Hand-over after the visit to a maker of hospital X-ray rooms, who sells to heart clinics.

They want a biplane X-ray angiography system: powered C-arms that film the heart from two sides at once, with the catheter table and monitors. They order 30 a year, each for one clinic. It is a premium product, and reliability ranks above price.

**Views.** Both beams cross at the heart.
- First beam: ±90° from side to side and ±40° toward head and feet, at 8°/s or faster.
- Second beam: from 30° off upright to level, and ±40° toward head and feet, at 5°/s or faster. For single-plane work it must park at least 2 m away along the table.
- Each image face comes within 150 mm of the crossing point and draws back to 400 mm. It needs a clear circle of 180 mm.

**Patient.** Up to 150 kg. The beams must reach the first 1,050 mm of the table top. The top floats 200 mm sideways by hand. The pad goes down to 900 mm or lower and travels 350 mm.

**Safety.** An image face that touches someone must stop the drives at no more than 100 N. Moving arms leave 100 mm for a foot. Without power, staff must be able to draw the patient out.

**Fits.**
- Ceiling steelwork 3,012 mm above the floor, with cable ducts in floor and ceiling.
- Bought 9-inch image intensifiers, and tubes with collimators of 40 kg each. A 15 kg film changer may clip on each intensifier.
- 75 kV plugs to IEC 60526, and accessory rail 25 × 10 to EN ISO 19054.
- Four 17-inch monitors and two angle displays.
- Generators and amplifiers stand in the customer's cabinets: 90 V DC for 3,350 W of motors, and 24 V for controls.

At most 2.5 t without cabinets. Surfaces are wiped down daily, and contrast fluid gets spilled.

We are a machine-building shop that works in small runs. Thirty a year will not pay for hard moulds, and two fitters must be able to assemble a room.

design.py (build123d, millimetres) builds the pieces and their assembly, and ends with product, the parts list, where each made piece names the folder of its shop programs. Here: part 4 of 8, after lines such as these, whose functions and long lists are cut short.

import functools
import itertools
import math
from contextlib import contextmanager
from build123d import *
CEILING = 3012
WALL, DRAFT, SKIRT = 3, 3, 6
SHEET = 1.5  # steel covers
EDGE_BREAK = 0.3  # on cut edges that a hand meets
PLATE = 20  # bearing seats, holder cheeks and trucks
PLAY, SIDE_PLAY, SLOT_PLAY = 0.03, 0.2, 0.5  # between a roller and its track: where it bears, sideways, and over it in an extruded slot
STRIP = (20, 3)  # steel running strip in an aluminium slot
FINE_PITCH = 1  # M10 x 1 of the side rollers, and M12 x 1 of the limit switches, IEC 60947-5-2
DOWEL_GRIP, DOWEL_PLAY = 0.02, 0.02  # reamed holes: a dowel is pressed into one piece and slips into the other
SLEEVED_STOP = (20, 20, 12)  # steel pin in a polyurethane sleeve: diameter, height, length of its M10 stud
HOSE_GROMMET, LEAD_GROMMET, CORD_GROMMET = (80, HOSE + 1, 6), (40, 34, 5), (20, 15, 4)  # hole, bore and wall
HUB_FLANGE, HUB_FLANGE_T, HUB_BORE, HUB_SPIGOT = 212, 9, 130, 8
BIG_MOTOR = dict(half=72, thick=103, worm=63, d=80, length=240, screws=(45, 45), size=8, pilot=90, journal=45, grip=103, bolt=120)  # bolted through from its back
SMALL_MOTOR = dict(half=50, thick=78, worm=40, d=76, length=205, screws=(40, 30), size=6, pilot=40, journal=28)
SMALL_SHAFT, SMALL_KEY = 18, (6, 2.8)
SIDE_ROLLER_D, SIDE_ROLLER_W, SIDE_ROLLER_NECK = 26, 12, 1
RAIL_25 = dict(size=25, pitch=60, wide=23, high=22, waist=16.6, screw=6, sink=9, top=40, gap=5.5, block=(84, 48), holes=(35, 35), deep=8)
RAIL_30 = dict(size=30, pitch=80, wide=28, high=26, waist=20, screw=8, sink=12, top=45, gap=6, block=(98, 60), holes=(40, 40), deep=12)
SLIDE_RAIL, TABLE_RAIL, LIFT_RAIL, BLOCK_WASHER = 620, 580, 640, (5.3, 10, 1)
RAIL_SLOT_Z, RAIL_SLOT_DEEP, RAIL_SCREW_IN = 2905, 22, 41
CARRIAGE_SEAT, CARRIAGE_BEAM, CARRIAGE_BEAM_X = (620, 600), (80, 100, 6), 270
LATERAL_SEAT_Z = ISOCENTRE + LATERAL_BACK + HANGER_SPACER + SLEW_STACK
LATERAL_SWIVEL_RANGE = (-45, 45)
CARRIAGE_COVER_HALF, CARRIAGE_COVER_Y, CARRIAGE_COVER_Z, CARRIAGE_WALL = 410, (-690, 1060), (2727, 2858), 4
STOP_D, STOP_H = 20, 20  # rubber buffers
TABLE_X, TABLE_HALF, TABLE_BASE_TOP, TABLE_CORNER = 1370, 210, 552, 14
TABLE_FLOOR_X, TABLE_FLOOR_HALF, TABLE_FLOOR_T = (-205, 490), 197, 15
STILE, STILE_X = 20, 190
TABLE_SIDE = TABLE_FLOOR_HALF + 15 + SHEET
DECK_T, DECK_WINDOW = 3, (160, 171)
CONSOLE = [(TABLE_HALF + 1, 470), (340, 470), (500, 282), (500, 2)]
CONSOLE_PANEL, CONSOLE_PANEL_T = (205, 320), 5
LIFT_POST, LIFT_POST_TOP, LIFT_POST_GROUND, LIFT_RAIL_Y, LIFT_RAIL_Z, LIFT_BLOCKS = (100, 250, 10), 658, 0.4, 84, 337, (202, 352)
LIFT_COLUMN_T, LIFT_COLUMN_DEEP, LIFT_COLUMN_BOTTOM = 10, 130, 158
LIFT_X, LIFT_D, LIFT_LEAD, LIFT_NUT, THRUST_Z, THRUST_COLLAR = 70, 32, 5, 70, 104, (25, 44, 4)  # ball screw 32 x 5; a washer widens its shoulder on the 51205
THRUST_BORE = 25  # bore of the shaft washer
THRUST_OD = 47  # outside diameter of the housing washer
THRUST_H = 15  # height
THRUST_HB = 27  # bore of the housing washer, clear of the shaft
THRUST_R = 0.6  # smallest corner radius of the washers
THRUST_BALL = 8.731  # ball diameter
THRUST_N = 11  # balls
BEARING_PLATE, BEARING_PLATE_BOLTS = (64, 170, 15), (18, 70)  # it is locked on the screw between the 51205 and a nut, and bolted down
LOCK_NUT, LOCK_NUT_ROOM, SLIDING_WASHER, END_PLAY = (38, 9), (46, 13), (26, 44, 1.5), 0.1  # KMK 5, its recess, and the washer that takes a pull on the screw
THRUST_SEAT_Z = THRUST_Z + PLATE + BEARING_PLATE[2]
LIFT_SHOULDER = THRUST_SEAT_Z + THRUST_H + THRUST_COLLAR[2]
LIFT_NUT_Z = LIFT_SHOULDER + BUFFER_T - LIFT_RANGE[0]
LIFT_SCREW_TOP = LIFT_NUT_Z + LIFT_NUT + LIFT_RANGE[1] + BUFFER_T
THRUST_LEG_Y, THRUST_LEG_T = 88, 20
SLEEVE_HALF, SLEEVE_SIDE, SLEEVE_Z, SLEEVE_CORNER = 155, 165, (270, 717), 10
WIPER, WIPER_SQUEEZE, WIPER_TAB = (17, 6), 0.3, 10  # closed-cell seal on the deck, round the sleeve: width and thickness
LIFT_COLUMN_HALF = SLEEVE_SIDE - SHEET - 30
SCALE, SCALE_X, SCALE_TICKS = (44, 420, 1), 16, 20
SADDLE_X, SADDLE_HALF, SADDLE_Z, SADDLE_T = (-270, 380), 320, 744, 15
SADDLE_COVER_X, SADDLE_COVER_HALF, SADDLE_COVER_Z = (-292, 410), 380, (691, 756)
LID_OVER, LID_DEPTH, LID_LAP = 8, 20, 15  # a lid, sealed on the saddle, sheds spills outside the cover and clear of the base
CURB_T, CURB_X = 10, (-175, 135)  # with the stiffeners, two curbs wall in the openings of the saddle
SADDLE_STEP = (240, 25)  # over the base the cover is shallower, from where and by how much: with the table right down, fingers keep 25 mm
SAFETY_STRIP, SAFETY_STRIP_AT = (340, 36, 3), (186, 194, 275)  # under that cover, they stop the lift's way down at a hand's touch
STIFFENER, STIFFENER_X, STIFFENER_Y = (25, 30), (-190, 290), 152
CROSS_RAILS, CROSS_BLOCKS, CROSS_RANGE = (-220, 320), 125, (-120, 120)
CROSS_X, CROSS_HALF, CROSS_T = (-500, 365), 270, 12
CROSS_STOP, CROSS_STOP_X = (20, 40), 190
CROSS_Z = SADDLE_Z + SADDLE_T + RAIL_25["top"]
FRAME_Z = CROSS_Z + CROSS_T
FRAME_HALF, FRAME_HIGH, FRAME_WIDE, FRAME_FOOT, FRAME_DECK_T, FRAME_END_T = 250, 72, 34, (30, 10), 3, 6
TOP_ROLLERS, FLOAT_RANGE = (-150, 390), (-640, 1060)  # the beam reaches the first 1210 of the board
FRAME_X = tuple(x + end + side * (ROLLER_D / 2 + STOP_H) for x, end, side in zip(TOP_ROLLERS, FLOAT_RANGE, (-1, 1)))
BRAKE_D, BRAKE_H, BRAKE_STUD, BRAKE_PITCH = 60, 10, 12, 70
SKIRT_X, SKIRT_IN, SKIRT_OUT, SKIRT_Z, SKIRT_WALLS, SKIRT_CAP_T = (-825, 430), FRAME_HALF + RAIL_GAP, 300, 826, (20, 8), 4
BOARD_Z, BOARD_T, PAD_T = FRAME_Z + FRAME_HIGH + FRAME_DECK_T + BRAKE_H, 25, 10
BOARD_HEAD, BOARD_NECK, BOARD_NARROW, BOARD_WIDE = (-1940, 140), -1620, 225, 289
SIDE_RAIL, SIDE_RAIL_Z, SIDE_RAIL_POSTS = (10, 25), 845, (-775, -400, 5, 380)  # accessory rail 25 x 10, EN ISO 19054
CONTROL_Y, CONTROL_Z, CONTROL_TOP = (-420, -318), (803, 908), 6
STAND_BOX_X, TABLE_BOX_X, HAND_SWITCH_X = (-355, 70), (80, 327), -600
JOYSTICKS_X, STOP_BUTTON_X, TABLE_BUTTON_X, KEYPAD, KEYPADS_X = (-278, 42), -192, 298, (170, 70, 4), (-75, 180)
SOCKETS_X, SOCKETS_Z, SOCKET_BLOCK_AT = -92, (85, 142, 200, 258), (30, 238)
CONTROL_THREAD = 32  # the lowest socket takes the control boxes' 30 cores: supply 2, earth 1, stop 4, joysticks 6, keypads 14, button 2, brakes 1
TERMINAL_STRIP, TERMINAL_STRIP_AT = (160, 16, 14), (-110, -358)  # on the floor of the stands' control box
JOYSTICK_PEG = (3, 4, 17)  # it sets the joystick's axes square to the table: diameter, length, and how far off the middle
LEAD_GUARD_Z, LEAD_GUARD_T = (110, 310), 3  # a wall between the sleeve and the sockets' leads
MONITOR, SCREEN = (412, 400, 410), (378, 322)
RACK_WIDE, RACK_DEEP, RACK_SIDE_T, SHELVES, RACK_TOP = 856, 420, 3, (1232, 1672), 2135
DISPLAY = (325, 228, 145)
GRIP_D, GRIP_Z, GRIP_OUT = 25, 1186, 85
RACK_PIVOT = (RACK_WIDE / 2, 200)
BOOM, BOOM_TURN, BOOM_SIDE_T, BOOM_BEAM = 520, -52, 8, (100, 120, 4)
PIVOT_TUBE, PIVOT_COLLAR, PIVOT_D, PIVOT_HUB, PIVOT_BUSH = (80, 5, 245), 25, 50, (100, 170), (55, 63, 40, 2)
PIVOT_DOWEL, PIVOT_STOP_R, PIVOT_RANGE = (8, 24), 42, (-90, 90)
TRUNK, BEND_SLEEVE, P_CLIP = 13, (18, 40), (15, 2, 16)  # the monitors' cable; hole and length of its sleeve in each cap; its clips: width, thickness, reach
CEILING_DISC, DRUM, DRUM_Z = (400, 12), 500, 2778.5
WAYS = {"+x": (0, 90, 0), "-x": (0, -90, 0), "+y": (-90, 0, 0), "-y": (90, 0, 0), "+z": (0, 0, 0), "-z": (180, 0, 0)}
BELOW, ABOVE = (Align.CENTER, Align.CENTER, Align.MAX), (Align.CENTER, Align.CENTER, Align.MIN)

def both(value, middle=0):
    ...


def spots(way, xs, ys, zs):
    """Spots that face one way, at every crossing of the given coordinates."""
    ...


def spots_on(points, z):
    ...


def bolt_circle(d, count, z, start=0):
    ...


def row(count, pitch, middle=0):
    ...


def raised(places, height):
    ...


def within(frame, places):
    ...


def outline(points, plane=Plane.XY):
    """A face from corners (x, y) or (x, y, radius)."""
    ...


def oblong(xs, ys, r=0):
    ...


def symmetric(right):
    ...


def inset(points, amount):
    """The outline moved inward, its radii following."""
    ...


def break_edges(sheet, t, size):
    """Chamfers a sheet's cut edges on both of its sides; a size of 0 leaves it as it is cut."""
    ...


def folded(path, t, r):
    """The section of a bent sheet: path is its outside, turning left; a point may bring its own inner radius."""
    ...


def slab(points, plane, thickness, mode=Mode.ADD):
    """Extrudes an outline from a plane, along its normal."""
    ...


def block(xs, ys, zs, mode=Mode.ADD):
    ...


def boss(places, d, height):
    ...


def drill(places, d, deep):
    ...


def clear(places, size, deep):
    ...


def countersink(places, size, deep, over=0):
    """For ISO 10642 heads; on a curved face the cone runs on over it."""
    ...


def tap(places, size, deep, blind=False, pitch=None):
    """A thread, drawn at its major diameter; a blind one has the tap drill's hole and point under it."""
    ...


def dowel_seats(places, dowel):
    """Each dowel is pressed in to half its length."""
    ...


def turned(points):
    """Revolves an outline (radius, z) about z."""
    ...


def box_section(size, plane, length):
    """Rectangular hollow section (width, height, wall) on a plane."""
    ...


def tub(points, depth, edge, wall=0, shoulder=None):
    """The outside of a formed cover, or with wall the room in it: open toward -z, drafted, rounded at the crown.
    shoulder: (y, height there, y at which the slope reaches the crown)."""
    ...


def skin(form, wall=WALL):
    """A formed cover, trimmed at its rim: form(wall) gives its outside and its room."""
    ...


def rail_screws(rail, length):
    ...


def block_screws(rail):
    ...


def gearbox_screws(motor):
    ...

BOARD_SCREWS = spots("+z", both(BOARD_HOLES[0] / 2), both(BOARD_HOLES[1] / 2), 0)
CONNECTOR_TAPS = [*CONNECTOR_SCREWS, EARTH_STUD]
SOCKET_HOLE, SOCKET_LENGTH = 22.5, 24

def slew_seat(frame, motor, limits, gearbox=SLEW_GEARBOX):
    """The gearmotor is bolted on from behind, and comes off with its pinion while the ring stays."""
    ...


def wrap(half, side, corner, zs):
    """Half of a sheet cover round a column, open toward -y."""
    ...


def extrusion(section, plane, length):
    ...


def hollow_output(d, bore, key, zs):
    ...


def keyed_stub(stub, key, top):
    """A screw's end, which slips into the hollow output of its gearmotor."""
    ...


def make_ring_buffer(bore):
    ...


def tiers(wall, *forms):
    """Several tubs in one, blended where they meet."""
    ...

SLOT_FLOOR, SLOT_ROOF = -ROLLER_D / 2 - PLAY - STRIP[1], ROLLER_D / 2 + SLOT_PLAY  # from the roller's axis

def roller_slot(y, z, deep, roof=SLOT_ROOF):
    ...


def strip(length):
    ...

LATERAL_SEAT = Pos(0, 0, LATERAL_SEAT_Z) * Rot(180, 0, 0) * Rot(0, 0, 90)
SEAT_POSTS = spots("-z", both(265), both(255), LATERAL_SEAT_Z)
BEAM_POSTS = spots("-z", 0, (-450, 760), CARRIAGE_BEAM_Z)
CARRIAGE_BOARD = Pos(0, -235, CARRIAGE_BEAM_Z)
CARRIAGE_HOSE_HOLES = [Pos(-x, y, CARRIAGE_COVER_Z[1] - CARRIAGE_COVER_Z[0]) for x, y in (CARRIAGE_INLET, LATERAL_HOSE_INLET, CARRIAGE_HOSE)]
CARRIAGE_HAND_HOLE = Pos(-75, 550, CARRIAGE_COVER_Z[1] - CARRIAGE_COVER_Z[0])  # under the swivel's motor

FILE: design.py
def make_carriage_seat(edge=EDGE_BREAK):
    with BuildPart() as seat:
        slab(oblong(both(CARRIAGE_SEAT[0] / 2), both(CARRIAGE_SEAT[1] / 2), 20), Plane.XY.offset(LATERAL_SEAT_Z), PLATE)
        break_edges(seat, PLATE, edge)
        slew_seat(LATERAL_SEAT, BIG_MOTOR, LATERAL_SWIVEL_RANGE)
        tap(SEAT_POSTS, 6, PLATE)
        tap(within(CARRIAGE_BOARD, BOARD_SCREWS), 3, 8, blind=True)
    return seat.part


def carriage_cover_form(wall, ys=CARRIAGE_COVER_Y):
    return tub(oblong(both(CARRIAGE_COVER_HALF), ys, 60), CARRIAGE_COVER_Z[1] - CARRIAGE_COVER_Z[0], 30, wall)


def carriage_cover(side):
    deep = CARRIAGE_COVER_Z[1] - CARRIAGE_COVER_Z[0]
    skin(carriage_cover_form, CARRIAGE_WALL)
    split(bisect_by=Plane((0, 0.5 * side, 0), z_dir=(0, side, 0)))
    drill([Pos(0, 0, deep)], HUB_FLANGE + 8, CARRIAGE_WALL)
    posts = SEAT_POSTS + [Pos(x, 0) * place for x in both(CARRIAGE_BEAM_X) for place in BEAM_POSTS]
    clear([Pos(place.position.X, place.position.Y, deep) for place in posts if place.position.Y * side > 0], 6, CARRIAGE_WALL)


def make_carriage_cover_near():
    with BuildPart() as cover:
        carriage_cover(-1)
    return cover.part


def make_carriage_cover_far():
    with BuildPart() as cover:
        carriage_cover(1)
        drill([*CARRIAGE_HOSE_HOLES, CARRIAGE_HAND_HOLE], HOSE_GROMMET[0], CARRIAGE_WALL)
    return cover.part


# ---- Table base: the origin is on the floor, under the column
STILE_Y, DECK_Z = TABLE_FLOOR_HALF - STILE / 2, TABLE_BASE_TOP - DECK_T
STILE_POSTS = spots("+y", 0, STILE / 2, both(220, (TABLE_FLOOR_T + DECK_Z) / 2))
STILES = [Pos(x, side * STILE_Y) * Rot(0, 0, 90 - 90 * side) for x in both(STILE_X) for side in (-1, 1)]
LEAD_GUARD_SCREWS = spots("+y", 0, STILE / 2, (LEAD_GUARD_Z[0] + 20, LEAD_GUARD_Z[1] - 20))
LUG_Y, LUG_FACE, LUG_HIGH = 110, CONSOLE[-1][0] - SHEET - 20, 220
LUG_POSTS = spots("+x", STILE / 2, 0, (45, LUG_HIGH))
LIFT_POST_FACE = -RAIL_30["top"]
LIFT_POST_X = LIFT_POST_FACE + LIFT_POST_GROUND - LIFT_POST[0] / 2
LIFT_RAILS = [Location(Plane((LIFT_POST_FACE, y, LIFT_RAIL_Z), (0, 0, 1), (1, 0, 0))) for y in both(LIFT_RAIL_Y)]
LIFT_BLOCK_FRAMES = [rail * Pos(z - LIFT_RAIL_Z, 0) for rail in LIFT_RAILS for z in LIFT_BLOCKS]
LIFT_GEARBOX = Pos(LIFT_X, 0, THRUST_Z)
BEARING_PLATE_SCREWS = spots("+z", both(BEARING_PLATE_BOLTS[0], LIFT_X), both(BEARING_PLATE_BOLTS[1]), THRUST_SEAT_Z)
LIFT_NUT_SCREWS = spots("+x", LIFT_COLUMN_T, both(46), both(20, LIFT_NUT_Z + LIFT_NUT / 2))
SLEEVE_POSTS = spots("+y", (60, 115), LIFT_COLUMN_HALF, (SLEEVE_Z[0] + 12, SLEEVE_Z[1] - 12))  # their screws never reach the wiper
ABOUT_SLEEVE = Pos(0, 0, sum(SLEEVE_Z)) * Rot(180, 0, 0)  # turns the sleeve's far half into its near one
TABLE_BOARD, TABLE_CONNECTOR = Pos(390, 75, TABLE_FLOOR_T), Pos(390, -70, TABLE_FLOOR_T)
LIFT_STUB = (SMALL_SHAFT, 50)


def rail_taps(rails, rail, length, deep):
    tap([frame * place for frame in rails for place in raised(rail_screws(rail, length), rail["sink"] - rail["high"])], rail["screw"], deep)


def make_table_floor_plate():
    back, front = TABLE_FLOOR_X
    near = [(back, -TABLE_FLOOR_HALF, 3), (-back, -TABLE_FLOOR_HALF, 3), (-back, -150, 10), (front, -150, 10)]
    with BuildPart() as plate:
        slab([*near, *((x, -y, r) for x, y, r in reversed(near))], Plane.XY, TABLE_FLOOR_T)
        drill([Pos(270, -50, TABLE_FLOOR_T)], 100, TABLE_FLOOR_T)  # over the floor duct
        clear(spots("+z", (-150, 140), both(168), TABLE_FLOOR_T) + spots("+z", 300, both(125), TABLE_FLOOR_T), 12, TABLE_FLOOR_T)
        tap(within(TABLE_BOARD, BOARD_SCREWS), 3, 8, blind=True)
        tap(within(TABLE_CONNECTOR, CONNECTOR_TAPS), 6, TABLE_FLOOR_T)
    return plate.part


def make_stile():
    with BuildPart() as stile:
        block(both(STILE / 2), both(STILE / 2), (TABLE_FLOOR_T, DECK_Z))
        tap(STILE_POSTS, 6, STILE)
        tap([Pos(0, 0, DECK_Z)], 6, 12, blind=True)
        clear(LEAD_GUARD_SCREWS, 5, STILE)
    return stile.part


def make_lead_guard():
    with BuildPart() as guard:
        slab(oblong(both(STILE_X + STILE / 2), LEAD_GUARD_Z, 8), Plane.XZ.offset(STILE_Y - STILE / 2), -LEAD_GUARD_T)
        tap([stile * place for stile in STILES[::2] for place in raised(LEAD_GUARD_SCREWS, -STILE)], 5, LEAD_GUARD_T)
    return guard.part


def make_console_lug():
    with BuildPart() as lug:
        block(both(STILE / 2), both(STILE / 2), (TABLE_FLOOR_T, TABLE_FLOOR_T + LUG_HIGH))
        tap(LUG_POSTS, 6, STILE)
    return lug.part


def make_lift_post():
    with BuildPart() as post:
        box_section(LIFT_POST, Plane((LIFT_POST_X, 0, TABLE_FLOOR_T)), LIFT_POST_TOP - TABLE_FLOOR_T)
        block((LIFT_POST_FACE, 0), both(LIFT_POST[1]), (0, LIFT_POST_TOP), Mode.SUBTRACT)  # ground flat for the rails
        rail_taps(LIFT_RAILS, RAIL_30, LIFT_RAIL, LIFT_POST[2])
    return post.part


def make_thrust_leg():
    with BuildPart() as leg:
        block(both(45, LIFT_X), both(THRUST_LEG_T / 2), (TABLE_FLOOR_T, THRUST_Z))
    return leg.part


def make_thrust_plate():
    with BuildPart() as plate:
        slab(oblong(both(50, LIFT_X), both(THRUST_LEG_Y + THRUST_LEG_T), 5), Plane.XY.offset(THRUST_Z), PLATE)
        countersink(within(LIFT_GEARBOX, raised(gearbox_screws(SMALL_MOTOR), PLATE)), SMALL_MOTOR["size"], PLATE)
        drill([LIFT_GEARBOX * Pos(0, 0, PLATE)], SMALL_MOTOR["pilot"] + 0.4, PLATE)
        drill([LIFT_GEARBOX * Pos(0, 0, PLATE)], *LOCK_NUT_ROOM)
        tap(raised(BEARING_PLATE_SCREWS, -BEARING_PLATE[2]), 10, PLATE)
    return plate.part


def make_bearing_plate():
    wide, long, t = BEARING_PLATE
    with BuildPart() as plate:
        slab(oblong(both(wide / 2, LIFT_X), both(long / 2), 6), Plane.XY.offset(THRUST_SEAT_Z), -t)
        drill([Pos(LIFT_X, 0, THRUST_SEAT_Z)], THRUST_HB, t)
        clear(BEARING_PLATE_SCREWS, 10, t)
    return plate.part


def make_lock_nut():
    d, high = LOCK_NUT
    with BuildPart() as nut:
        Cylinder(d / 2, high, align=ABOVE)
        drill([Pos(0, 0, high)], THRUST_BORE, high)
        with PolarLocations(d / 2, 4):
            Box(4, 5, high, align=ABOVE, mode=Mode.SUBTRACT)  # for a hook spanner
    return nut.part


def thrust_helper(bore, outside):
    with BuildPart() as washer:
        Cylinder(outside / 2, (THRUST_H - 0.55 * THRUST_BALL) / 2, align=(Align.CENTER, Align.CENTER, Align.MIN))
        Cylinder(bore / 2, THRUST_H, mode=Mode.SUBTRACT)
        fillet(washer.edges().filter_by(GeomType.CIRCLE).group_by(Axis.Z)[0], THRUST_R)
        with Locations((0, 0, THRUST_H / 2 + 0.02 * THRUST_BALL - 0.02)):
            Torus((THRUST_BORE + THRUST_OD) / 4, 0.52 * THRUST_BALL, mode=Mode.SUBTRACT)  # the groove that the balls run in
    return washer.part


def make_thrust_housing_washer():
    return thrust_helper(THRUST_HB, THRUST_OD)


def make_thrust_balls():
    with BuildPart() as balls:
        Cylinder((THRUST_BORE + THRUST_OD) / 4 + 0.58 * THRUST_BALL, 0.35 * THRUST_BALL)  # the cage
        Cylinder((THRUST_BORE + THRUST_OD) / 4 - 0.58 * THRUST_BALL, THRUST_H, mode=Mode.SUBTRACT)
        with PolarLocations((THRUST_BORE + THRUST_OD) / 4, THRUST_N):
            Sphere(THRUST_BALL / 2)
    return Pos(0, 0, THRUST_H / 2) * balls.part


def make_thrust_shaft_washer():
    return Location((0, 0, THRUST_H), (180, 0, 0)) * thrust_helper(THRUST_BORE, THRUST_OD - 0.2)


def make_lift_motor_output():
    with BuildPart() as output:
        hollow_output(SMALL_MOTOR["journal"], LIFT_STUB, SMALL_KEY, (10.1 - SMALL_MOTOR["thick"], 0))
    return output.part


def make_ball_screw():
    with BuildPart() as screw:
        boss([Pos(0, 0, LIFT_SHOULDER)], LIFT_D, LIFT_SCREW_TOP - LIFT_SHOULDER)
        boss([Pos(0, 0, THRUST_Z + 0.5)], THRUST_BORE, LIFT_SHOULDER - THRUST_Z - 0.5)
        keyed_stub(LIFT_STUB, SMALL_KEY, THRUST_Z + 0.5)
        tap([Pos(0, 0, LIFT_SCREW_TOP)], 8, 20)
    return screw.part


def make_ball_nut():
    with BuildPart() as nut:
        block((LIFT_COLUMN_T, LIFT_X + 32), both(32), (LIFT_NUT_Z, LIFT_NUT_Z + LIFT_NUT))
        block((LIFT_COLUMN_T, LIFT_COLUMN_T + 15), both(56), (LIFT_NUT_Z, LIFT_NUT_Z + LIFT_NUT))
        drill([Pos(LIFT_X, 0, LIFT_NUT_Z + LIFT_NUT)], LIFT_D + 0.1, LIFT_NUT)
        clear(raised(LIFT_NUT_SCREWS, 15), 10, 15)
    return nut.part


def make_lift_buffer():
    return make_ring_buffer(LIFT_D + 0.2)


def make_lift_column():
    path = [(LIFT_COLUMN_DEEP, LIFT_COLUMN_HALF), (0, LIFT_COLUMN_HALF), (0, -LIFT_COLUMN_HALF), (LIFT_COLUMN_DEEP, -LIFT_COLUMN_HALF)]
    with BuildPart() as column:
        slab(folded(path, LIFT_COLUMN_T, 12), Plane.XY.offset(LIFT_COLUMN_BOTTOM), SADDLE_Z - LIFT_COLUMN_BOTTOM)
        clear([frame * place for frame in LIFT_BLOCK_FRAMES for place in raised(block_screws(RAIL_30), LIFT_COLUMN_T)], 8, LIFT_COLUMN_T)
        tap(LIFT_NUT_SCREWS, 10, LIFT_COLUMN_T)
        tap(SLEEVE_POSTS + within(ABOUT_SLEEVE, SLEEVE_POSTS), 6, LIFT_COLUMN_T)
    return column.part


def make_sleeve():
    with BuildPart() as sleeve:
        wrap(SLEEVE_HALF, SLEEVE_SIDE, SLEEVE_CORNER, SLEEVE_Z)
        clear(raised(SLEEVE_POSTS, SLEEVE_SIDE - LIFT_COLUMN_HALF), 6, SHEET)
    return sleeve.part


def scale_ticks():
    return [(y, 16 if k % 5 else 10) for k, y in enumerate(row(SCALE[1] // SCALE_TICKS, SCALE_TICKS))]


def make_height_scale(edge=EDGE_BREAK):
    wide, long, t = SCALE
    with BuildPart() as scale:
        block(both(wide / 2), both(long / 2), (0, t))
        break_edges(scale, t, edge)
        for y, margin in scale_ticks():
            block(both(wide / 2 - margin + 6), both(0.075, y), (t - 0.3, t), Mode.SUBTRACT)
    return scale.part


BASE_COVER_Z = (2, DECK_Z - 0.5)
BASE_COVER_SCREWS = [stile * place for stile in STILES[1::2] for place in raised(STILE_POSTS, TABLE_SIDE - TABLE_FLOOR_HALF)]
SOCKET_SPOTS = spots("-y", SOCKETS_X, -TABLE_SIDE, SOCKETS_Z)
SOCKET_BLOCK = Location((SOCKET_BLOCK_AT[0], -TABLE_SIDE, SOCKET_BLOCK_AT[1]), WAYS["-y"])
SOCKET_BLOCK_SCREWS = spots("-z", both(55), both(60), 0)


def make_base_cover_far(edge=EDGE_BREAK):
    with BuildPart() as cover:
        wrap(TABLE_HALF, TABLE_SIDE, TABLE_CORNER, BASE_COVER_Z)
        block(both(5, TABLE_HALF), (0, 156), (0, 130), Mode.SUBTRACT)  # the lift's motor reaches into the console
        break_edges(cover, SHEET, edge)
        clear(BASE_COVER_SCREWS, 6, SHEET)
    return cover.part


def make_base_cover_near(edge=EDGE_BREAK):
    with BuildPart() as cover:
        add(make_base_cover_far(edge).mirror(Plane.XZ))
        drill(SOCKET_SPOTS[:1], CONTROL_THREAD + 0.5, SHEET)
        drill(SOCKET_SPOTS[1:], SOCKET_HOLE, SHEET)
        drill([SOCKET_BLOCK], 70, SHEET)
        clear(within(SOCKET_BLOCK, raised(SOCKET_BLOCK_SCREWS, SHEET)), 4, SHEET)
    return cover.part


def make_socket_block():
    """Four multi-pin sockets with their hoods."""
    with BuildPart() as unit:
        slab(oblong(both(68), both(70), 4), Plane.XY, 10)
        for x in row(4, 33):
            slab(oblong(both(10, x), both(48), 4), Plane.XY.offset(10), 30)
        tap(SOCKET_BLOCK_SCREWS, 4, 8)
    return unit.part


def make_deck(edge=EDGE_BREAK):
    x, y = DECK_WINDOW
    with BuildPart() as deck:
        slab(symmetric([(TABLE_HALF, TABLE_SIDE, TABLE_CORNER), (TABLE_HALF, 0.5), (x, 0.5), (x, y, 6)]), Plane.XY.offset(DECK_Z), DECK_T)
        break_edges(deck, DECK_T, edge)
        clear(spots("+z", both(STILE_X), STILE_Y, TABLE_BASE_TOP), 6, DECK_T)
    return deck.part

def make_deck_wiper():
    """One half; its tab covers one of the deck's seams."""
    (wide, t), x, y = WIPER, SLEEVE_HALF - WIPER_SQUEEZE, SLEEVE_SIDE - WIPER_SQUEEZE
    r = SLEEVE_CORNER - WIPER_SQUEEZE
    with BuildPart() as wiper:
        slab([(x, -WIPER_TAB), (TABLE_HALF, -WIPER_TAB, 2), (TABLE_HALF, WIPER_TAB, 2), (x + wide, WIPER_TAB, 2), (x + wide, y + wide, r + wide), (-x - wide, y + wide, r + wide),
              (-x - wide, WIPER_TAB), (-x, WIPER_TAB), (-x, y, r), (x, y, r)], Plane.XY.offset(TABLE_BASE_TOP), t)
    return wiper.part


def make_console_seal():
    wide, t = WIPER
    with BuildPart() as seal:
        slab(oblong((TABLE_HALF, TABLE_HALF + wide), both(TABLE_SIDE - TABLE_CORNER), 1), Plane.XY.offset(CONSOLE[0][1]), t)
    return seal.part


CONSOLE_HALF = TABLE_SIDE - SHEET
CONSOLE_SLOPE = Vector(CONSOLE[2][0] - CONSOLE[1][0], 0, CONSOLE[2][1] - CONSOLE[1][1])
CONSOLE_FACE = Location(Plane(Vector(CONSOLE[1][0], 0, CONSOLE[1][1]) + CONSOLE_SLOPE / 2, CONSOLE_SLOPE, Vector(-CONSOLE_SLOPE.Z, 0, CONSOLE_SLOPE.X)))
PANEL_SCREWS = spots("-z", both(85), both(140), 0)
PANEL_BUTTON = Pos(-55, 80, CONSOLE_PANEL_T)


def make_console_hood(edge=EDGE_BREAK):
    with BuildPart() as hood:
        slab(folded(CONSOLE[::-1], SHEET, 8), Plane.XZ.offset(-CONSOLE_HALF), 2 * CONSOLE_HALF)
        break_edges(hood, SHEET, edge)
        clear([Pos(CONSOLE[-1][0] - STILE / 2, y) * place for y in both(LUG_Y) for place in LUG_POSTS], 6, SHEET)
        clear(within(CONSOLE_FACE, raised(PANEL_SCREWS, SHEET)), 4, SHEET)
        drill([CONSOLE_FACE * Pos(*tuple(PANEL_BUTTON.position)[:2])], 50, SHEET)
    return hood.part


def make_console_side(edge=EDGE_BREAK):
    back, top, front, foot = CONSOLE
    with BuildPart() as side:
        slab([back, (*top, 8 + SHEET), (*front, 8 + SHEET), foot, (back[0], foot[1])], Plane.XZ.offset(-SHEET / 2), SHEET)
        break_edges(side, SHEET, edge)
    return side.part


def make_console_panel():
    with BuildPart() as panel:
        slab(oblong(both(CONSOLE_PANEL[0] / 2), both(CONSOLE_PANEL[1] / 2), 6), Plane.XY, CONSOLE_PANEL_T)
        tap(PANEL_SCREWS, 4, CONSOLE_PANEL_T - 0.5)
        tap([PANEL_BUTTON], 22, CONSOLE_PANEL_T)
    return panel.part


def panel_device(points):
    """What stands on a panel, over an M22 body."""
    turned([(0, -SOCKET_LENGTH), (11, -SOCKET_LENGTH), (11, 0), *points])


def make_lamp_button():
    with BuildPart() as button:
        panel_device([(22, 0), (22, 8), (18, 8), (18, 13, 3), (0, 13)])
    return button.part


def make_pilot_lamp():
    with BuildPart() as lamp:
        panel_device([(14, 0), (14, 3), (12, 3), (12, 9, 4), (0, 9)])
    return lamp.part


def make_stop_button():
    with BuildPart() as button:
        panel_device([(15, 0), (15, 8), (10, 8), (10, 16), (20, 16), (20, 28, 8), (0, 28)])
    return button.part


def make_joystick():
    with BuildPart() as stick:
        panel_device([(24, 0), (24, 4), (8, 24), (6, 24), (6, 45), (12, 52), (12, 100, 9), (0, 100)])
        boss(spots("-z", 0, JOYSTICK_PEG[2], 0), *JOYSTICK_PEG[:2])
    return stick.part


# ---- Saddle, floating frame and table top
SADDLE_TOP = SADDLE_Z + SADDLE_T
SADDLE_POSTS = spots("-z", (-190, 290), both(240), SADDLE_Z)
CROSS_RAIL_FRAMES = [Pos(x, 0, SADDLE_TOP) * Rot(0, 0, 90) for x in CROSS_RAILS]
CROSS_BLOCK_FRAMES = [rail * Pos(y, 0) for rail in CROSS_RAIL_FRAMES for y in both(CROSS_BLOCKS)]
CROSS_BRAKES = spots("+z", 252, row(4, BRAKE_PITCH), SADDLE_TOP)
SAFETY_STRIPS = [*(Location((0, y, SADDLE_COVER_Z[0] + SADDLE_STEP[1]), WAYS["-z"]) for y in both(SAFETY_STRIP_AT[1])),
                 *(Location((x, 0, SADDLE_COVER_Z[0] + SADDLE_STEP[1] * (x < SADDLE_STEP[0])), WAYS["-z"]) * Rot(0, 0, 90) for x in (*both(SAFETY_STRIP_AT[0]), SAFETY_STRIP_AT[2]))]
CROSS_BUFFERS = [Location((CROSS_STOP_X, side * CROSS_STOP[1] / 2, CROSS_Z + CROSS_T / 2), WAYS[way]) for side, way in ((1, "+y"), (-1, "-y"))]
SADDLE_COVER = Pos(0, 0, SADDLE_COVER_Z[1]) * Rot(180, 0, 0)
FRAME_WEB, FRAME_TOP, TOP_ROLLER_Z = FRAME_HALF - FRAME_WIDE, FRAME_Z + FRAME_HIGH, FRAME_Z + FRAME_HIGH / 2
FRAME_MIDDLE, FRAME_LENGTH = sum(FRAME_X) / 2, FRAME_X[1] - FRAME_X[0]
FRAME_SIDES = [Pos(FRAME_MIDDLE, 0), Pos(FRAME_MIDDLE, 0) * Rot(0, 0, 180)]
FRAME_FEET = (-470, -130, 130, 345)
FRAME_FOOT_Y = FRAME_WEB - FRAME_FOOT[0] / 2 - 2
FRAME_DECK_SCREWS, FRAME_DECK_HOLE = spots("+z", row(5, 560), FRAME_WEB + 7, FRAME_TOP), 7.5  # wide, for the long row
FRAME_END_SCREWS = spots("+z", both(FRAME_HALF - 17), both(FRAME_HIGH / 2 - 9), 0)
FRAME_END_STOPS = spots("-z", both(FRAME_HALF - 10.5), 0, 0)
FRAME_ENDS = [Location(Plane((x, 0, TOP_ROLLER_Z), (0, side, 0), (side, 0, 0))) for x, side in zip(FRAME_X, (-1, 1))]


def make_saddle():
    with BuildPart() as saddle:
        slab(oblong(SADDLE_X, both(SADDLE_HALF), 25), Plane.XY.offset(SADDLE_Z), SADDLE_T)
        drill([Pos(LIFT_X, 0, SADDLE_TOP)], 90, SADDLE_T)  # for the screw's end and the cables
        slab(oblong((LIFT_POST_X - LIFT_POST[0] / 2 - 5, -14), both(LIFT_POST[1] / 2 + 5), 14), Plane.XY.offset(SADDLE_Z), SADDLE_T, Mode.SUBTRACT)  # for the post's top
        rail_taps(CROSS_RAIL_FRAMES, RAIL_25, TABLE_RAIL, SADDLE_T)
        tap(SADDLE_POSTS + CROSS_BRAKES, 6, SADDLE_T)
    return saddle.part


def make_cross_stop():
    with BuildPart() as stop:
        block(both(CROSS_STOP[0] / 2, CROSS_STOP_X), both(CROSS_STOP[1] / 2), (SADDLE_TOP, CROSS_Z + CROSS_T + 5))
        tap(CROSS_BUFFERS[:1], 6, CROSS_STOP[1])
    return stop.part


def make_saddle_rib():
    with BuildPart() as rib:
        block((SADDLE_X[0] + 10, SADDLE_X[1] - 10), both(STILE / 2), (SADDLE_Z - STILE, SADDLE_Z))
    return rib.part


def make_saddle_stiffener():
    with BuildPart() as bar:
        block(STIFFENER_X, both(STIFFENER[0] / 2), (SADDLE_TOP, SADDLE_TOP + STIFFENER[1]))
    return bar.part


def make_saddle_curb():
    with BuildPart() as bar:
        block(both(CURB_T / 2), both(STIFFENER_Y - STIFFENER[0] / 2), (SADDLE_TOP, SADDLE_TOP + STILE))
    return bar.part


def saddle_lid_form(wall):
    return tub(inset(oblong(SADDLE_COVER_X, both(SADDLE_COVER_HALF), 30), -LID_OVER), LID_DEPTH, 11, wall)


def make_saddle_lid():
    with BuildPart() as lid:
        skin(saddle_lid_form)
        slab(inset(oblong(SADDLE_X, both(SADDLE_HALF), 25), LID_LAP), Plane.XY.offset(LID_DEPTH), -WALL, Mode.SUBTRACT)
    return lid.part


def make_safety_strip():
    long, wide, t = SAFETY_STRIP
    with BuildPart() as pad:
        slab(oblong(both(long / 2), both(wide / 2), 4), Plane.XY, t)
    return pad.part


def saddle_cover_form(wall):
    deep = SADDLE_COVER_Z[1] - SADDLE_COVER_Z[0]
    return tiers(wall, tub(oblong(SADDLE_COVER_X, both(SADDLE_COVER_HALF), 30), deep - SADDLE_STEP[1], 14, wall),
                 tub(oblong((SADDLE_STEP[0], SADDLE_COVER_X[1] - 6), both(SADDLE_COVER_HALF - 6), 30), deep, 14, wall))


def saddle_post(place):
    """Length of the spacer there."""
    return SADDLE_Z - SADDLE_COVER_Z[0] - WALL - (SADDLE_STEP[1] if place.position.X < SADDLE_STEP[0] else 0)


def make_saddle_cover():
    deep = SADDLE_COVER_Z[1] - SADDLE_COVER_Z[0]
    with BuildPart() as cover:
        skin(saddle_cover_form)
        slab(oblong(both(SLEEVE_HALF + 2), both(SLEEVE_SIDE + 2), 10), Plane.XY.offset(deep), -deep, Mode.SUBTRACT)
        clear([Pos(place.position.X, place.position.Y, SADDLE_COVER_Z[1] - SADDLE_Z + saddle_post(place) + WALL) for place in SADDLE_POSTS], 6, WALL)
        drill([SADDLE_COVER.inverse() * strip for strip in SAFETY_STRIPS], 6, WALL)  # for their leads
    return cover.part


def make_cross_plate(edge=EDGE_BREAK):
    with BuildPart() as plate:
        slab(oblong(CROSS_X, both(CROSS_HALF), 10), Plane.XY.offset(CROSS_Z), CROSS_T)
        slab(oblong(both(STOP_D / 2 + 8, CROSS_STOP_X), both(CROSS_RANGE[1] + STOP_H + CROSS_STOP[1] / 2), 7), Plane.XY.offset(CROSS_Z), CROSS_T, Mode.SUBTRACT)
        slab(oblong(both(45, LIFT_X), both(130), 30), Plane.XY.offset(CROSS_Z), CROSS_T, Mode.SUBTRACT)  # for the cables
        slab(oblong((-460, -290), both(140), 30), Plane.XY.offset(CROSS_Z), CROSS_T, Mode.SUBTRACT)
        break_edges(plate, CROSS_T, edge)
        clear([frame * place for frame in CROSS_BLOCK_FRAMES for place in raised(block_screws(RAIL_25), CROSS_T)], 6, CROSS_T)
        tap(spots("+z", FRAME_FEET, both(FRAME_FOOT_Y), FRAME_Z), 8, CROSS_T)
    return plate.part


def frame_section():
    foot, t = FRAME_WEB - FRAME_FOOT[0], FRAME_Z + FRAME_FOOT[1]
    return [(foot, FRAME_Z), (FRAME_HALF, FRAME_Z), *roller_slot(FRAME_HALF, TOP_ROLLER_Z, -RAIL_SLOT_DEEP, SLOT_ROOF + STRIP[1])[::-1], (FRAME_HALF, FRAME_TOP), (FRAME_WEB, FRAME_TOP), (FRAME_WEB, t), (foot, t)], []


def make_frame_rail():
    """Drilled for both ends, so that one piece serves both sides."""
    feet = [side * (x - FRAME_MIDDLE) for x in FRAME_FEET for side in (-1, 1)]
    with BuildPart() as rail:
        extrusion(frame_section(), Plane.YZ.offset(-FRAME_LENGTH / 2), FRAME_LENGTH)
        clear(spots("+z", feet, FRAME_FOOT_Y, FRAME_Z + FRAME_FOOT[1]), 8, FRAME_FOOT[1])
        tap(FRAME_DECK_SCREWS, 6, 12, blind=True)
        tap([place for end in FRAME_ENDS for place in within(Pos(-FRAME_MIDDLE, 0) * end, FRAME_END_SCREWS) if place.position.Y > 0], 6, 14, blind=True)
    return rail.part


def make_frame_strip():
    return strip(FRAME_LENGTH - 2)


def make_frame_deck(edge=EDGE_BREAK):
    with BuildPart() as deck:
        slab(oblong(both(FRAME_LENGTH / 2), both(FRAME_HALF), 3), Plane.XY.offset(FRAME_TOP), FRAME_DECK_T)
        break_edges(deck, FRAME_DECK_T, edge)
        drill([Rot(0, 0, turn) * place for turn in (0, 180) for place in raised(FRAME_DECK_SCREWS, FRAME_DECK_T)], FRAME_DECK_HOLE, FRAME_DECK_T)
    return deck.part


def make_frame_end(edge=EDGE_BREAK):
    with BuildPart() as plate:
        slab(oblong(both(FRAME_HALF), both(FRAME_HIGH / 2), 3), Plane.XY, FRAME_END_T)
        break_edges(plate, FRAME_END_T, edge)
        clear(raised(FRAME_END_SCREWS, FRAME_END_T), 6, FRAME_END_T)
        tap(FRAME_END_STOPS, 6, FRAME_END_T)
    return plate.part


def make_float_brake():
    """Its coil holds it on the steel, and without current it lets go, so that the patient can always be drawn out; its pole plate floats by a millimetre. Four of them hold each float with 300 N."""
    with BuildPart() as brake:
        Cylinder(BRAKE_D / 2, BRAKE_H - PLAY, align=ABOVE)
        Cylinder(3, BRAKE_STUD, align=BELOW)
    return brake.part


SKIRT_MIDDLE, SKIRT_SCREW_Y = sum(SKIRT_X) / 2, SKIRT_IN + SKIRT_WALLS[0] / 2
SKIRT_LOAD_SPOTS = spots("-y", TOP_ROLLERS, SKIRT_IN, TOP_ROLLER_Z)
SKIRT_SIDE_SPOTS = spots("-z", (TOP_ROLLERS[0] + 60, TOP_ROLLERS[1] - 60), FRAME_HALF + SIDE_ROLLER_D / 2 + SIDE_PLAY, SKIRT_Z)
BOARD_BOLTS = spots("+z", row(6, 235, SKIRT_MIDDLE), SKIRT_SCREW_Y, BOARD_Z)
SIDE_RAIL_SCREWS = spots("+y", SIDE_RAIL_POSTS, SKIRT_OUT, SIDE_RAIL_Z)
SKIRT_CAP_SCREWS = [(SKIRT_SCREW_Y, z) for z in (SKIRT_Z + 12, BOARD_Z - 18)]
TOP_BRAKES = spots("-z", both(BRAKE_PITCH / 2, 55), both(100), BOARD_Z)
SIDE_RAIL_IN = -CONTROL_Y[1] - SIDE_RAIL[0]


def skirt_section():
    return [p[:2] for p in oblong((SKIRT_IN, SKIRT_OUT), (SKIRT_Z, BOARD_Z))], [[p[:2] for p in oblong((SKIRT_IN + SKIRT_WALLS[0], SKIRT_OUT - SKIRT_WALLS[1]), (SKIRT_Z + 8, BOARD_Z - 8))]]


def make_skirt_far():
    with BuildPart() as skirt:
        extrusion(skirt_section(), Plane.YZ.offset(SKIRT_X[0]), SKIRT_X[1] - SKIRT_X[0])
        tap(SKIRT_LOAD_SPOTS, 16, SKIRT_WALLS[0])
        tap(SKIRT_SIDE_SPOTS, 10, 21, blind=True, pitch=FINE_PITCH)
        tap(BOARD_BOLTS, 8, 18, blind=True)
        tap(SIDE_RAIL_SCREWS, 6, SKIRT_WALLS[1])
        tap([Location((x, y, z), WAYS[way]) for x, way in zip(SKIRT_X, ("-x", "+x")) for y, z in SKIRT_CAP_SCREWS], 6, 14, blind=True)
    return skirt.part


def make_skirt_near():
    with BuildPart() as skirt:
        add(make_skirt_far().mirror(Plane.XZ))
    return skirt.part


def make_skirt_cap():
    with BuildPart() as cap:
        slab(oblong((SKIRT_IN, SKIRT_OUT), (SKIRT_Z, BOARD_Z), 2), Plane.XY.offset(-SKIRT_CAP_T / 2), SKIRT_CAP_T)
        clear(spots_on(SKIRT_CAP_SCREWS, SKIRT_CAP_T / 2), 6, SKIRT_CAP_T)
    return cap.part


def make_end_bar(edge=EDGE_BREAK):
    with BuildPart() as bar:
        slab(symmetric([(SKIRT_OUT, BOARD_Z + BOARD_T - 6, 8), (SKIRT_OUT, SKIRT_Z, 2), (SKIRT_IN, SKIRT_Z, 2), (SKIRT_IN, BOARD_Z - 5, 2)]), Plane.XY, SKIRT_CAP_T)
        break_edges(bar, SKIRT_CAP_T, edge)
        clear(spots_on([(side * y, z) for y, z in SKIRT_CAP_SCREWS for side in (-1, 1)], SKIRT_CAP_T), 6, SKIRT_CAP_T)
    return bar.part


def board_outline():
    head, half = BOARD_HEAD
    far = [(SKIRT_X[1], BOARD_WIDE, 6), (SKIRT_X[0] - 10, BOARD_WIDE, 20), (SKIRT_X[0] - 90, BOARD_NARROW, 60), (BOARD_NECK, BOARD_NARROW, 80), (BOARD_NECK - 110, half, 80), (head, half, 90)]
    return [*far, *((x, -y, r) for x, y, r in reversed(far))]


def make_table_board():
    """From a laminator: carbon-fibre skins 2 thick on hard foam, with solid inserts at the screws. It absorbs like 1.3 mm of aluminium, and its end sags 7 under 150 kg."""
    with BuildPart() as board:
        slab(board_outline(), Plane.XY.offset(BOARD_Z), BOARD_T)
        countersink([Pos(0, y) * place for y in (0, -2 * SKIRT_SCREW_Y) for place in raised(BOARD_BOLTS, BOARD_T)], 8, BOARD_T)
        tap(TOP_BRAKES, 6, BRAKE_STUD + 2)
    return board.part


def make_table_pad():
    with BuildPart() as pad:
        slab(inset(board_outline(), 4), Plane.XY.offset(BOARD_Z + BOARD_T), PAD_T)
    return pad.part


def make_rail_standoff():
    with BuildPart() as standoff:
        Cylinder(8, SIDE_RAIL_IN - SKIRT_OUT, align=ABOVE)
        clear([Pos(0, 0, SIDE_RAIL_IN - SKIRT_OUT)], 6, SIDE_RAIL_IN - SKIRT_OUT)
    return standoff.part


def make_side_rail():
    """Accessory rail 25 x 10, EN ISO 19054."""
    with BuildPart() as rail:
        block((SKIRT_X[0] + 10, SKIRT_X[1] - 10), (SIDE_RAIL_IN, -CONTROL_Y[1]), both(SIDE_RAIL[1] / 2, SIDE_RAIL_Z))
        countersink(raised(SIDE_RAIL_SCREWS, -CONTROL_Y[1] - SKIRT_OUT), 6, SIDE_RAIL[0])
    return rail.part


RAIL_TOP, RAIL_BOTTOM = SIDE_RAIL_Z + SIDE_RAIL[1] / 2, SIDE_RAIL_Z - SIDE_RAIL[1] / 2
CONTROL_CAP_SCREWS = [(y, z) for y in (CONTROL_Y[0] + 7, CONTROL_Y[1] - 7) for z in (CONTROL_Z[0] + 7, CONTROL_Z[1] - 7)]
CONTROL_MIDDLE, CONTROL_CAP_T, CONTROL_LIP, CONTROL_LEAD = sum(CONTROL_Y) / 2, 2, 12, (115, CONTROL_Y[0] + 27)
CONTROL_LINK_X = -205  # second outlet of the stands' box, for the leads to the table's box and the brakes
TERMINAL_STRIP_SEAT, TERMINAL_STRIP_SCREWS = Pos(*TERMINAL_STRIP_AT, CONTROL_Z[0] + 4), spots("-z", both(TERMINAL_STRIP[0] / 2 - 5), 0, 0)


def control_section():
    """A box with a hook that rides on the accessory rail, and a lip for its clamping screws."""
    (front, back), (low, high), behind = CONTROL_Y, CONTROL_Z, -SIDE_RAIL_IN + 0.3
    lip = RAIL_BOTTOM - 2
    outside = [(front, low), (back, low), (back, lip - CONTROL_LIP), (behind + 3, lip - CONTROL_LIP), (behind + 3, lip), (back, lip), (back, RAIL_TOP), (behind, RAIL_TOP), (behind, RAIL_TOP - 4),
               (behind + 5, RAIL_TOP - 4), (behind + 5, RAIL_TOP + 8), (back, RAIL_TOP + 8), (back, high), (front, high)]
    hollow = [(front + 4, low + 14), (front + 14, low + 14), (front + 14, low + 4), (back - 14, low + 4), (back - 14, low + 14), (back - 4, low + 14),
              (back - 4, high - 14), (back - 14, high - 14), (back - 14, high - CONTROL_TOP), (front + 14, high - CONTROL_TOP), (front + 14, high - 14), (front + 4, high - 14)]
    return outside, [hollow]


def on_controls(xs):
    return spots("+z", xs, CONTROL_MIDDLE, CONTROL_Z[1])


def control_outlet(xs):
    return spots("-z", (xs[0] + CONTROL_LEAD[0], CONTROL_LINK_X)[:1 + (xs == STAND_BOX_X)], CONTROL_LEAD[1], CONTROL_Z[0])


def control_clamps(xs):
    return spots("-z", (xs[0] + 30, xs[1] - 30), CONTROL_Y[1] + 6, RAIL_BOTTOM - 2 - CONTROL_LIP)


def control_box(xs, devices, keypad):
    extrusion(control_section(), Plane.YZ.offset(xs[0]), xs[1] - xs[0])
    tap(on_controls(devices), 22, CONTROL_TOP)
    drill(on_controls(keypad), 16.5, CONTROL_TOP)  # the keypad's lead
    drill(control_outlet(xs), CORD_GROMMET[0], CORD_GROMMET[2])
    tap(control_clamps(xs), 6, CONTROL_LIP)
    tap([Location((x, y, z), WAYS[way]) for x, way in zip(xs, ("-x", "+x")) for y, z in CONTROL_CAP_SCREWS], 4, 12, blind=True)


def make_stand_control_box():
    with BuildPart() as box:
        control_box(STAND_BOX_X, [STOP_BUTTON_X], KEYPADS_X[0])
        drill(on_controls(JOYSTICKS_X), SOCKET_HOLE, CONTROL_TOP)
        drill(within(Pos(0, JOYSTICK_PEG[2]), on_controls(JOYSTICKS_X)), JOYSTICK_PEG[0] + 0.2, CONTROL_TOP)
        clear(within(TERMINAL_STRIP_SEAT, raised(TERMINAL_STRIP_SCREWS, 4)), 4, 4)
    return box.part


def make_terminal_strip():
    long, wide, high = TERMINAL_STRIP
    with BuildPart() as terminals:
        block(both(long / 2), both(wide / 2), (0, high))
        tap(TERMINAL_STRIP_SCREWS, 4, 8)
    return terminals.part


def make_table_control_box():
    with BuildPart() as box:
        control_box(TABLE_BOX_X, [TABLE_BUTTON_X], KEYPADS_X[1])
    return box.part


def make_control_box_cap():
    with BuildPart() as cap:
        slab(oblong(CONTROL_Y, CONTROL_Z, 1), Plane.XY.offset(-CONTROL_CAP_T / 2), CONTROL_CAP_T)
        clear(spots_on(CONTROL_CAP_SCREWS, CONTROL_CAP_T / 2), 4, CONTROL_CAP_T)
    return cap.part


def make_keypad():
    long, wide, t = KEYPAD
    with BuildPart() as keypad:
        slab(oblong(both(long / 2), both(wide / 2), 4), Plane.XY, t)
        with Locations(*spots("+z", row(5, 32), both(17), t)):
            Box(20, 20, 7, align=ABOVE)
    return keypad.part


def make_hand_switch():
    """Exposure switch in its holster, which clips on the accessory rail."""
    back = CONTROL_Y[1]
    with BuildPart() as switch:
        block(both(25), (back - 12, back + SIDE_RAIL[0] + 4), (RAIL_BOTTOM - 5, RAIL_TOP + 5))
        block(both(25), (back, back + SIDE_RAIL[0]), (RAIL_BOTTOM, RAIL_TOP), Mode.SUBTRACT)
        block(both(25), (back, back + 20), (RAIL_BOTTOM + 3, RAIL_TOP - 3), Mode.SUBTRACT)
        slab(oblong(both(62), both(24, SIDE_RAIL_Z + 10), 20), Plane.XZ.offset(12 - back), 36)
        boss(spots("+z", 25, back - 30, SIDE_RAIL_Z + 34), 20, 12)
    return switch.part


def make_foot_switch():
    with BuildPart() as switch:
        slab(oblong(both(110), both(80), 14), Plane.XY, 12)
        slab([(-70, 12), (70, 12), (70, 62, 10), (30, 62, 10), (-70, 30, 6)], Plane.YZ.offset(-100), 92)  # fluoroscopy
        slab([(-70, 12), (70, 12), (70, 62, 10), (30, 62, 10), (-70, 30, 6)], Plane.YZ.offset(8), 92)  # recording
    return switch.part


# ---- Monitor bank: the origin is on the floor, under the left front corner of its frame
SHELF_T, SHELF_LIP, TOP_T, TOP_LIP = 3, 22, 6, 45  # each monitor keeps 8 under the lip above it
MONITORS_X, DISPLAYS_X = both(MONITOR[0] / 2 + 5, RACK_WIDE / 2), both(DISPLAY[0] / 2 + 8, RACK_WIDE / 2)
MONITOR_SCREWS, DISPLAY_SCREWS = spots("-z", both(160), (70, 330), 0), spots("-z", both(120), 75, 0)
RACK_EARTH = Pos(RACK_WIDE / 2, RACK_DEEP - 60)
RACK_OUTLET = Location((RACK_WIDE / 2, RACK_DEEP, -28), WAYS["+y"])
SCREEN_Z = MONITOR[2] - 22 - SCREEN[1] / 2
COLLAR_Z = PIVOT_TUBE[2] + PIVOT_COLLAR
HUB_Z = COLLAR_Z + PIVOT_BUSH[3]
PIN_TOP = HUB_Z + PIVOT_HUB[1] + PIVOT_BUSH[3] + 0.2
PIVOT_CAP_T = 12
BOOM_RISE = CEILING - CEILING_DISC[1] - RACK_TOP - 2 * HUB_Z - PIVOT_HUB[1]  # from the lower hub to the upper one
DRUM_POSTS = bolt_circle(340, 3, CEILING_DISC[1], 90)


def tray(t, lip, r):
    path = [(RACK_DEEP, -lip), (RACK_DEEP, 0), (0, 0), (0, -lip)]
    slab(folded(path, t, r), Plane.YZ.offset(RACK_SIDE_T), RACK_WIDE - 2 * RACK_SIDE_T)


def make_shelf(edge=EDGE_BREAK):
    with BuildPart() as shelf:
        tray(SHELF_T, SHELF_LIP, 4)
        break_edges(shelf, SHELF_T, edge)
        clear([Pos(x, 0, -SHELF_T) * place for x in MONITORS_X for place in MONITOR_SCREWS], 6, SHELF_T)
    return shelf.part


def make_rack_top(edge=EDGE_BREAK):
    with BuildPart() as top:
        tray(TOP_T, TOP_LIP, 8)
        break_edges(top, TOP_T, edge)
        clear([Pos(x, 0, -TOP_T) * place for x in DISPLAYS_X for place in DISPLAY_SCREWS], 6, TOP_T)
        drill([Pos(*RACK_PIVOT)], LEAD_GROMMET[0], TOP_T)
        drill([RACK_OUTLET], CORD_GROMMET[0], TOP_T)
        tap([RACK_EARTH], 6, TOP_T)
    return top.part


def make_rack_side(edge=EDGE_BREAK):
    with BuildPart() as side:
        slab(oblong((0, RACK_DEEP), (GRIP_Z - 28, RACK_TOP), 6), Plane.YZ, RACK_SIDE_T)
        for z in SHELVES:
            slab(oblong((80, RACK_DEEP - 80), (z + 70, z + 340), 30), Plane.YZ, RACK_SIDE_T, Mode.SUBTRACT)  # lets the monitors' heat out
        break_edges(side, RACK_SIDE_T, edge)
    return side.part


GRIP_BACK, GRIP_BEND = 150, 50


def make_rack_grip():
    left, right = -GRIP_OUT, RACK_WIDE + GRIP_OUT
    with BuildPart() as grip:
        with BuildLine() as path:
            FilletPolyline((0, GRIP_BACK), (left, GRIP_BACK), (left, -GRIP_OUT), (right, -GRIP_OUT), (right, GRIP_BACK), (RACK_WIDE, GRIP_BACK), radius=GRIP_BEND)
        with BuildSketch(Plane((0, GRIP_BACK, 0), z_dir=(-1, 0, 0))):
            Circle(GRIP_D / 2)
            Circle(GRIP_D / 2 - 2, mode=Mode.SUBTRACT)
        sweep(path=path.wire())
    return grip.part


def screen_face(size, z):
    return outline(oblong(both(size[0] / 2), both(size[1] / 2, z), 14), Plane.XZ)


def make_monitor():
    wide, deep, high = MONITOR
    with BuildPart() as case:
        slab(oblong(both(wide / 2), (0, high), 10), Plane.XZ, -deep)
        extrude(screen_face(SCREEN, SCREEN_Z), amount=14, dir=(0, 1, 0), mode=Mode.SUBTRACT)
        boss(spots("-y", -160, 0, 34), 26, 10)  # mains switch
        boss(spots("-y", row(4, 30, 125), 0, 34), 14, 12)
        tap(MONITOR_SCREWS, 6, 14)
    return case.part


def make_screen(size, z):
    with BuildPart() as screen:
        extrude(screen_face([v - 3 for v in size], z).moved(Pos(0, 6, 0)), amount=8, dir=(0, 1, 0))
        chamfer(screen.faces().sort_by(Axis.Y)[0].edges(), 6)
    return screen.part


def make_monitor_screen():
    return make_screen(SCREEN, SCREEN_Z)


DISPLAY_SCREEN = (DISPLAY[0] - 30, DISPLAY[1] - 26)


def make_display():
    wide, high, deep = DISPLAY
    with BuildPart() as case:
        slab(oblong(both(wide / 2), (0, high), 8), Plane.XZ, -deep)
        extrude(screen_face(DISPLAY_SCREEN, high / 2), amount=14, dir=(0, 1, 0), mode=Mode.SUBTRACT)
        tap(DISPLAY_SCREWS, 6, 14)
    return case.part


def make_display_screen():
    return make_screen(DISPLAY_SCREEN, DISPLAY[1] / 2)


# A pivot stands on z = 0: tube, pin with its collar, hub on two bushes, cap.
PIVOT_CAP_HOLES = bolt_circle(34, 6, PIN_TOP)  # two dowels take the blows at the stops, so that the four screws carry only the weight
PIVOT_CAP_DOWELS, PIVOT_CAP_SCREWS = PIVOT_CAP_HOLES[::3], PIVOT_CAP_HOLES[1::3] + PIVOT_CAP_HOLES[2::3]
HUB_STOP = Pos(-PIVOT_STOP_R, 0, PIVOT_HUB[1])
CAP_EARTH, DISC_EARTH, DISC_EARTH_HOLE = Pos(38, 0, PIN_TOP + PIVOT_CAP_T), Pos(0, -105, CEILING_DISC[1]), Pos(0, -70, CEILING_DISC[1])  # every earth stud is left bare of paint
BOOM_FAR = -PIVOT_HUB[0] / 2 - BOOM_SIDE_T
BOOM_CLIPS = spots("-y", both(70, BOOM / 2), BOOM_FAR, (BOOM_RISE + PIVOT_HUB[1]) / 2 - P_CLIP[2])
BOOM_EARTHS = spots("-y", 65, BOOM_FAR, PIVOT_HUB[1] - 40) + spots("-y", BOOM - 65, BOOM_FAR, BOOM_RISE + 40)
BOOM_SIDES = [Pos(0, y) for y in both((PIVOT_HUB[0] + BOOM_SIDE_T) / 2)]
HUB_LOCKS = [Location((0, side * PIVOT_HUB[0] / 2, PIVOT_HUB[1] / 2), WAYS[way]) for side, way in ((-1, "-y"), (1, "+y"))]
LOCK_LENGTH = 40


def make_pivot_tube():
    d, wall, length = PIVOT_TUBE
    with BuildPart() as tube:
        Cylinder(d / 2, length, align=ABOVE)
        drill([Pos(0, 0, length)], d - 2 * wall, length)
    return tube.part


def make_pivot_pin():
    d, wall, length = PIVOT_TUBE
    spigot, pin, bore = d / 2 - wall - 0.3, PIVOT_D / 2 - 0.03, 10
    with BuildPart() as part:
        turned([(bore, length - 15), (spigot - 1, length - 15), (spigot, length - 14), (spigot, length), (d / 2, length), (d / 2, COLLAR_Z), (pin, COLLAR_Z), (pin, PIN_TOP - 1), (pin - 1, PIN_TOP), (bore, PIN_TOP)])
        tap(PIVOT_CAP_SCREWS, 8, 20, blind=True)
        dowel_seats(PIVOT_CAP_DOWELS, PIVOT_DOWEL)
    return part.part


def make_pivot_bush():
    outside, flange, length, t = PIVOT_BUSH
    with BuildPart() as bush:
        turned([(PIVOT_D / 2, t), (flange / 2, t), (flange / 2, 0), (outside / 2, 0), (outside / 2, t - length), (PIVOT_D / 2, t - length)])
    return bush.part


def make_pivot_hub():
    d, high = PIVOT_HUB
    bore = PIVOT_BUSH[0] / 2
    with BuildPart() as hub:
        turned([(bore + 0.8, 0), (d / 2 - 1, 0), (d / 2, 1), (d / 2, high - 1), (d / 2 - 1, high), (bore + 0.8, high), (bore, high - 0.8), (bore, 0.8)])
        tap([HUB_STOP], 10, SLEEVED_STOP[2] + 3, blind=True)
        tap(HUB_LOCKS, 10, d / 2 - bore + 2)
    return hub.part


def make_pivot_cap():
    """Its two shoulders meet a sleeved stop in the hub."""
    rim, edge = PIVOT_HUB[0] / 2, SLEEVED_STOP[0] / 2
    with BuildPart() as cap:
        boss([Pos(0, 0, PIN_TOP)], 2 * rim, PIVOT_CAP_T)
        block((-rim, edge), both(rim), (PIN_TOP, PIN_TOP + PIVOT_CAP_T), Mode.SUBTRACT)
        boss([Pos(0, 0, PIN_TOP)], 2 * (PIVOT_STOP_R - edge - 1), PIVOT_CAP_T)
        drill([Pos(0, 0, PIN_TOP + PIVOT_CAP_T)], BEND_SLEEVE[0], PIVOT_CAP_T)
        tap([CAP_EARTH], 6, PIVOT_CAP_T)
        clear(raised(PIVOT_CAP_SCREWS, PIVOT_CAP_T), 8, PIVOT_CAP_T)
        drill(raised(PIVOT_CAP_DOWELS, PIVOT_CAP_T), PIVOT_DOWEL[0] + DOWEL_PLAY, PIVOT_CAP_T)
    return cap.part


def make_bend_sleeve():
    """It lines the cap's bore, and keeps the cable's bend away from the steel."""
    hole, long, bore = BEND_SLEEVE[0] / 2, BEND_SLEEVE[1], TRUNK / 2 + 0.5
    with BuildPart() as sleeve:
        turned([(bore, -PIVOT_CAP_T - 3), (hole - 0.5, -PIVOT_CAP_T - 3), (hole, -PIVOT_CAP_T), (hole, 0), (hole + 1.25, 0), (hole + 1.25, 10), (bore + 1.2, long), (bore, long)])
    return sleeve.part

def make_cable_clip():
    """Its screw stands on the origin, and the cable runs along x."""
    wide, t, reach = P_CLIP
    ring = spots("+x", wide / 2, reach, TRUNK / 2 + t + 0.5)
    with BuildPart() as clip:
        slab(oblong(both(wide / 2), (-wide / 2, reach), 2), Plane.XY, t)
        boss(raised(ring, -wide), TRUNK + 2 * t, wide)
        drill(ring, TRUNK, wide)
        clear([Pos(0, 0, t)], 6, t)
    return clip.part


# The boom runs along +x, from the foot of its lower hub.
def make_boom_side(edge=EDGE_BREAK):
    low, high, over = 8, PIVOT_HUB[1] - 8, 28
    points = [(-over, low, 10), (70, low, 60), (BOOM - 70, low + BOOM_RISE, 60), (BOOM + over, low + BOOM_RISE, 10),
              (BOOM + over, high + BOOM_RISE, 10), (BOOM - 70, high + BOOM_RISE, 60), (70, high, 60), (-over, high, 10)]
    with BuildPart() as side:
        slab(points, Plane.XZ.offset(-BOOM_SIDE_T / 2), BOOM_SIDE_T)
        break_edges(side, BOOM_SIDE_T, edge)
        drill([Location((x, -BOOM_SIDE_T / 2, z + PIVOT_HUB[1] / 2), WAYS["-y"]) for x, z in ((0, 0), (BOOM, BOOM_RISE))], 24, BOOM_SIDE_T)
    return side.part


def make_boom_side_far(edge=EDGE_BREAK):
    with BuildPart() as side:
        add(make_boom_side(edge))
        tap(within(BOOM_SIDES[0].inverse(), BOOM_CLIPS + BOOM_EARTHS), 6, BOOM_SIDE_T)
    return side.part


def make_locking_knob():
    """Its nylon tip bears on the pivot's pin."""
    with BuildPart() as knob:
        turned([(0, -LOCK_LENGTH), (4, -LOCK_LENGTH), (5, 1 - LOCK_LENGTH), (5, 0), (13, 0), (13, 16), (31, 22), (31, 42, 8), (0, 42)])
        drill(bolt_circle(74, 6, 42), 22, 26)
    return knob.part


BOOM_BEAM_LENGTH = 330


def make_boom_beam():
    with BuildPart() as beam:
        box_section(BOOM_BEAM, Plane.YZ.offset(-BOOM_BEAM_LENGTH / 2), BOOM_BEAM_LENGTH)
    return beam.part
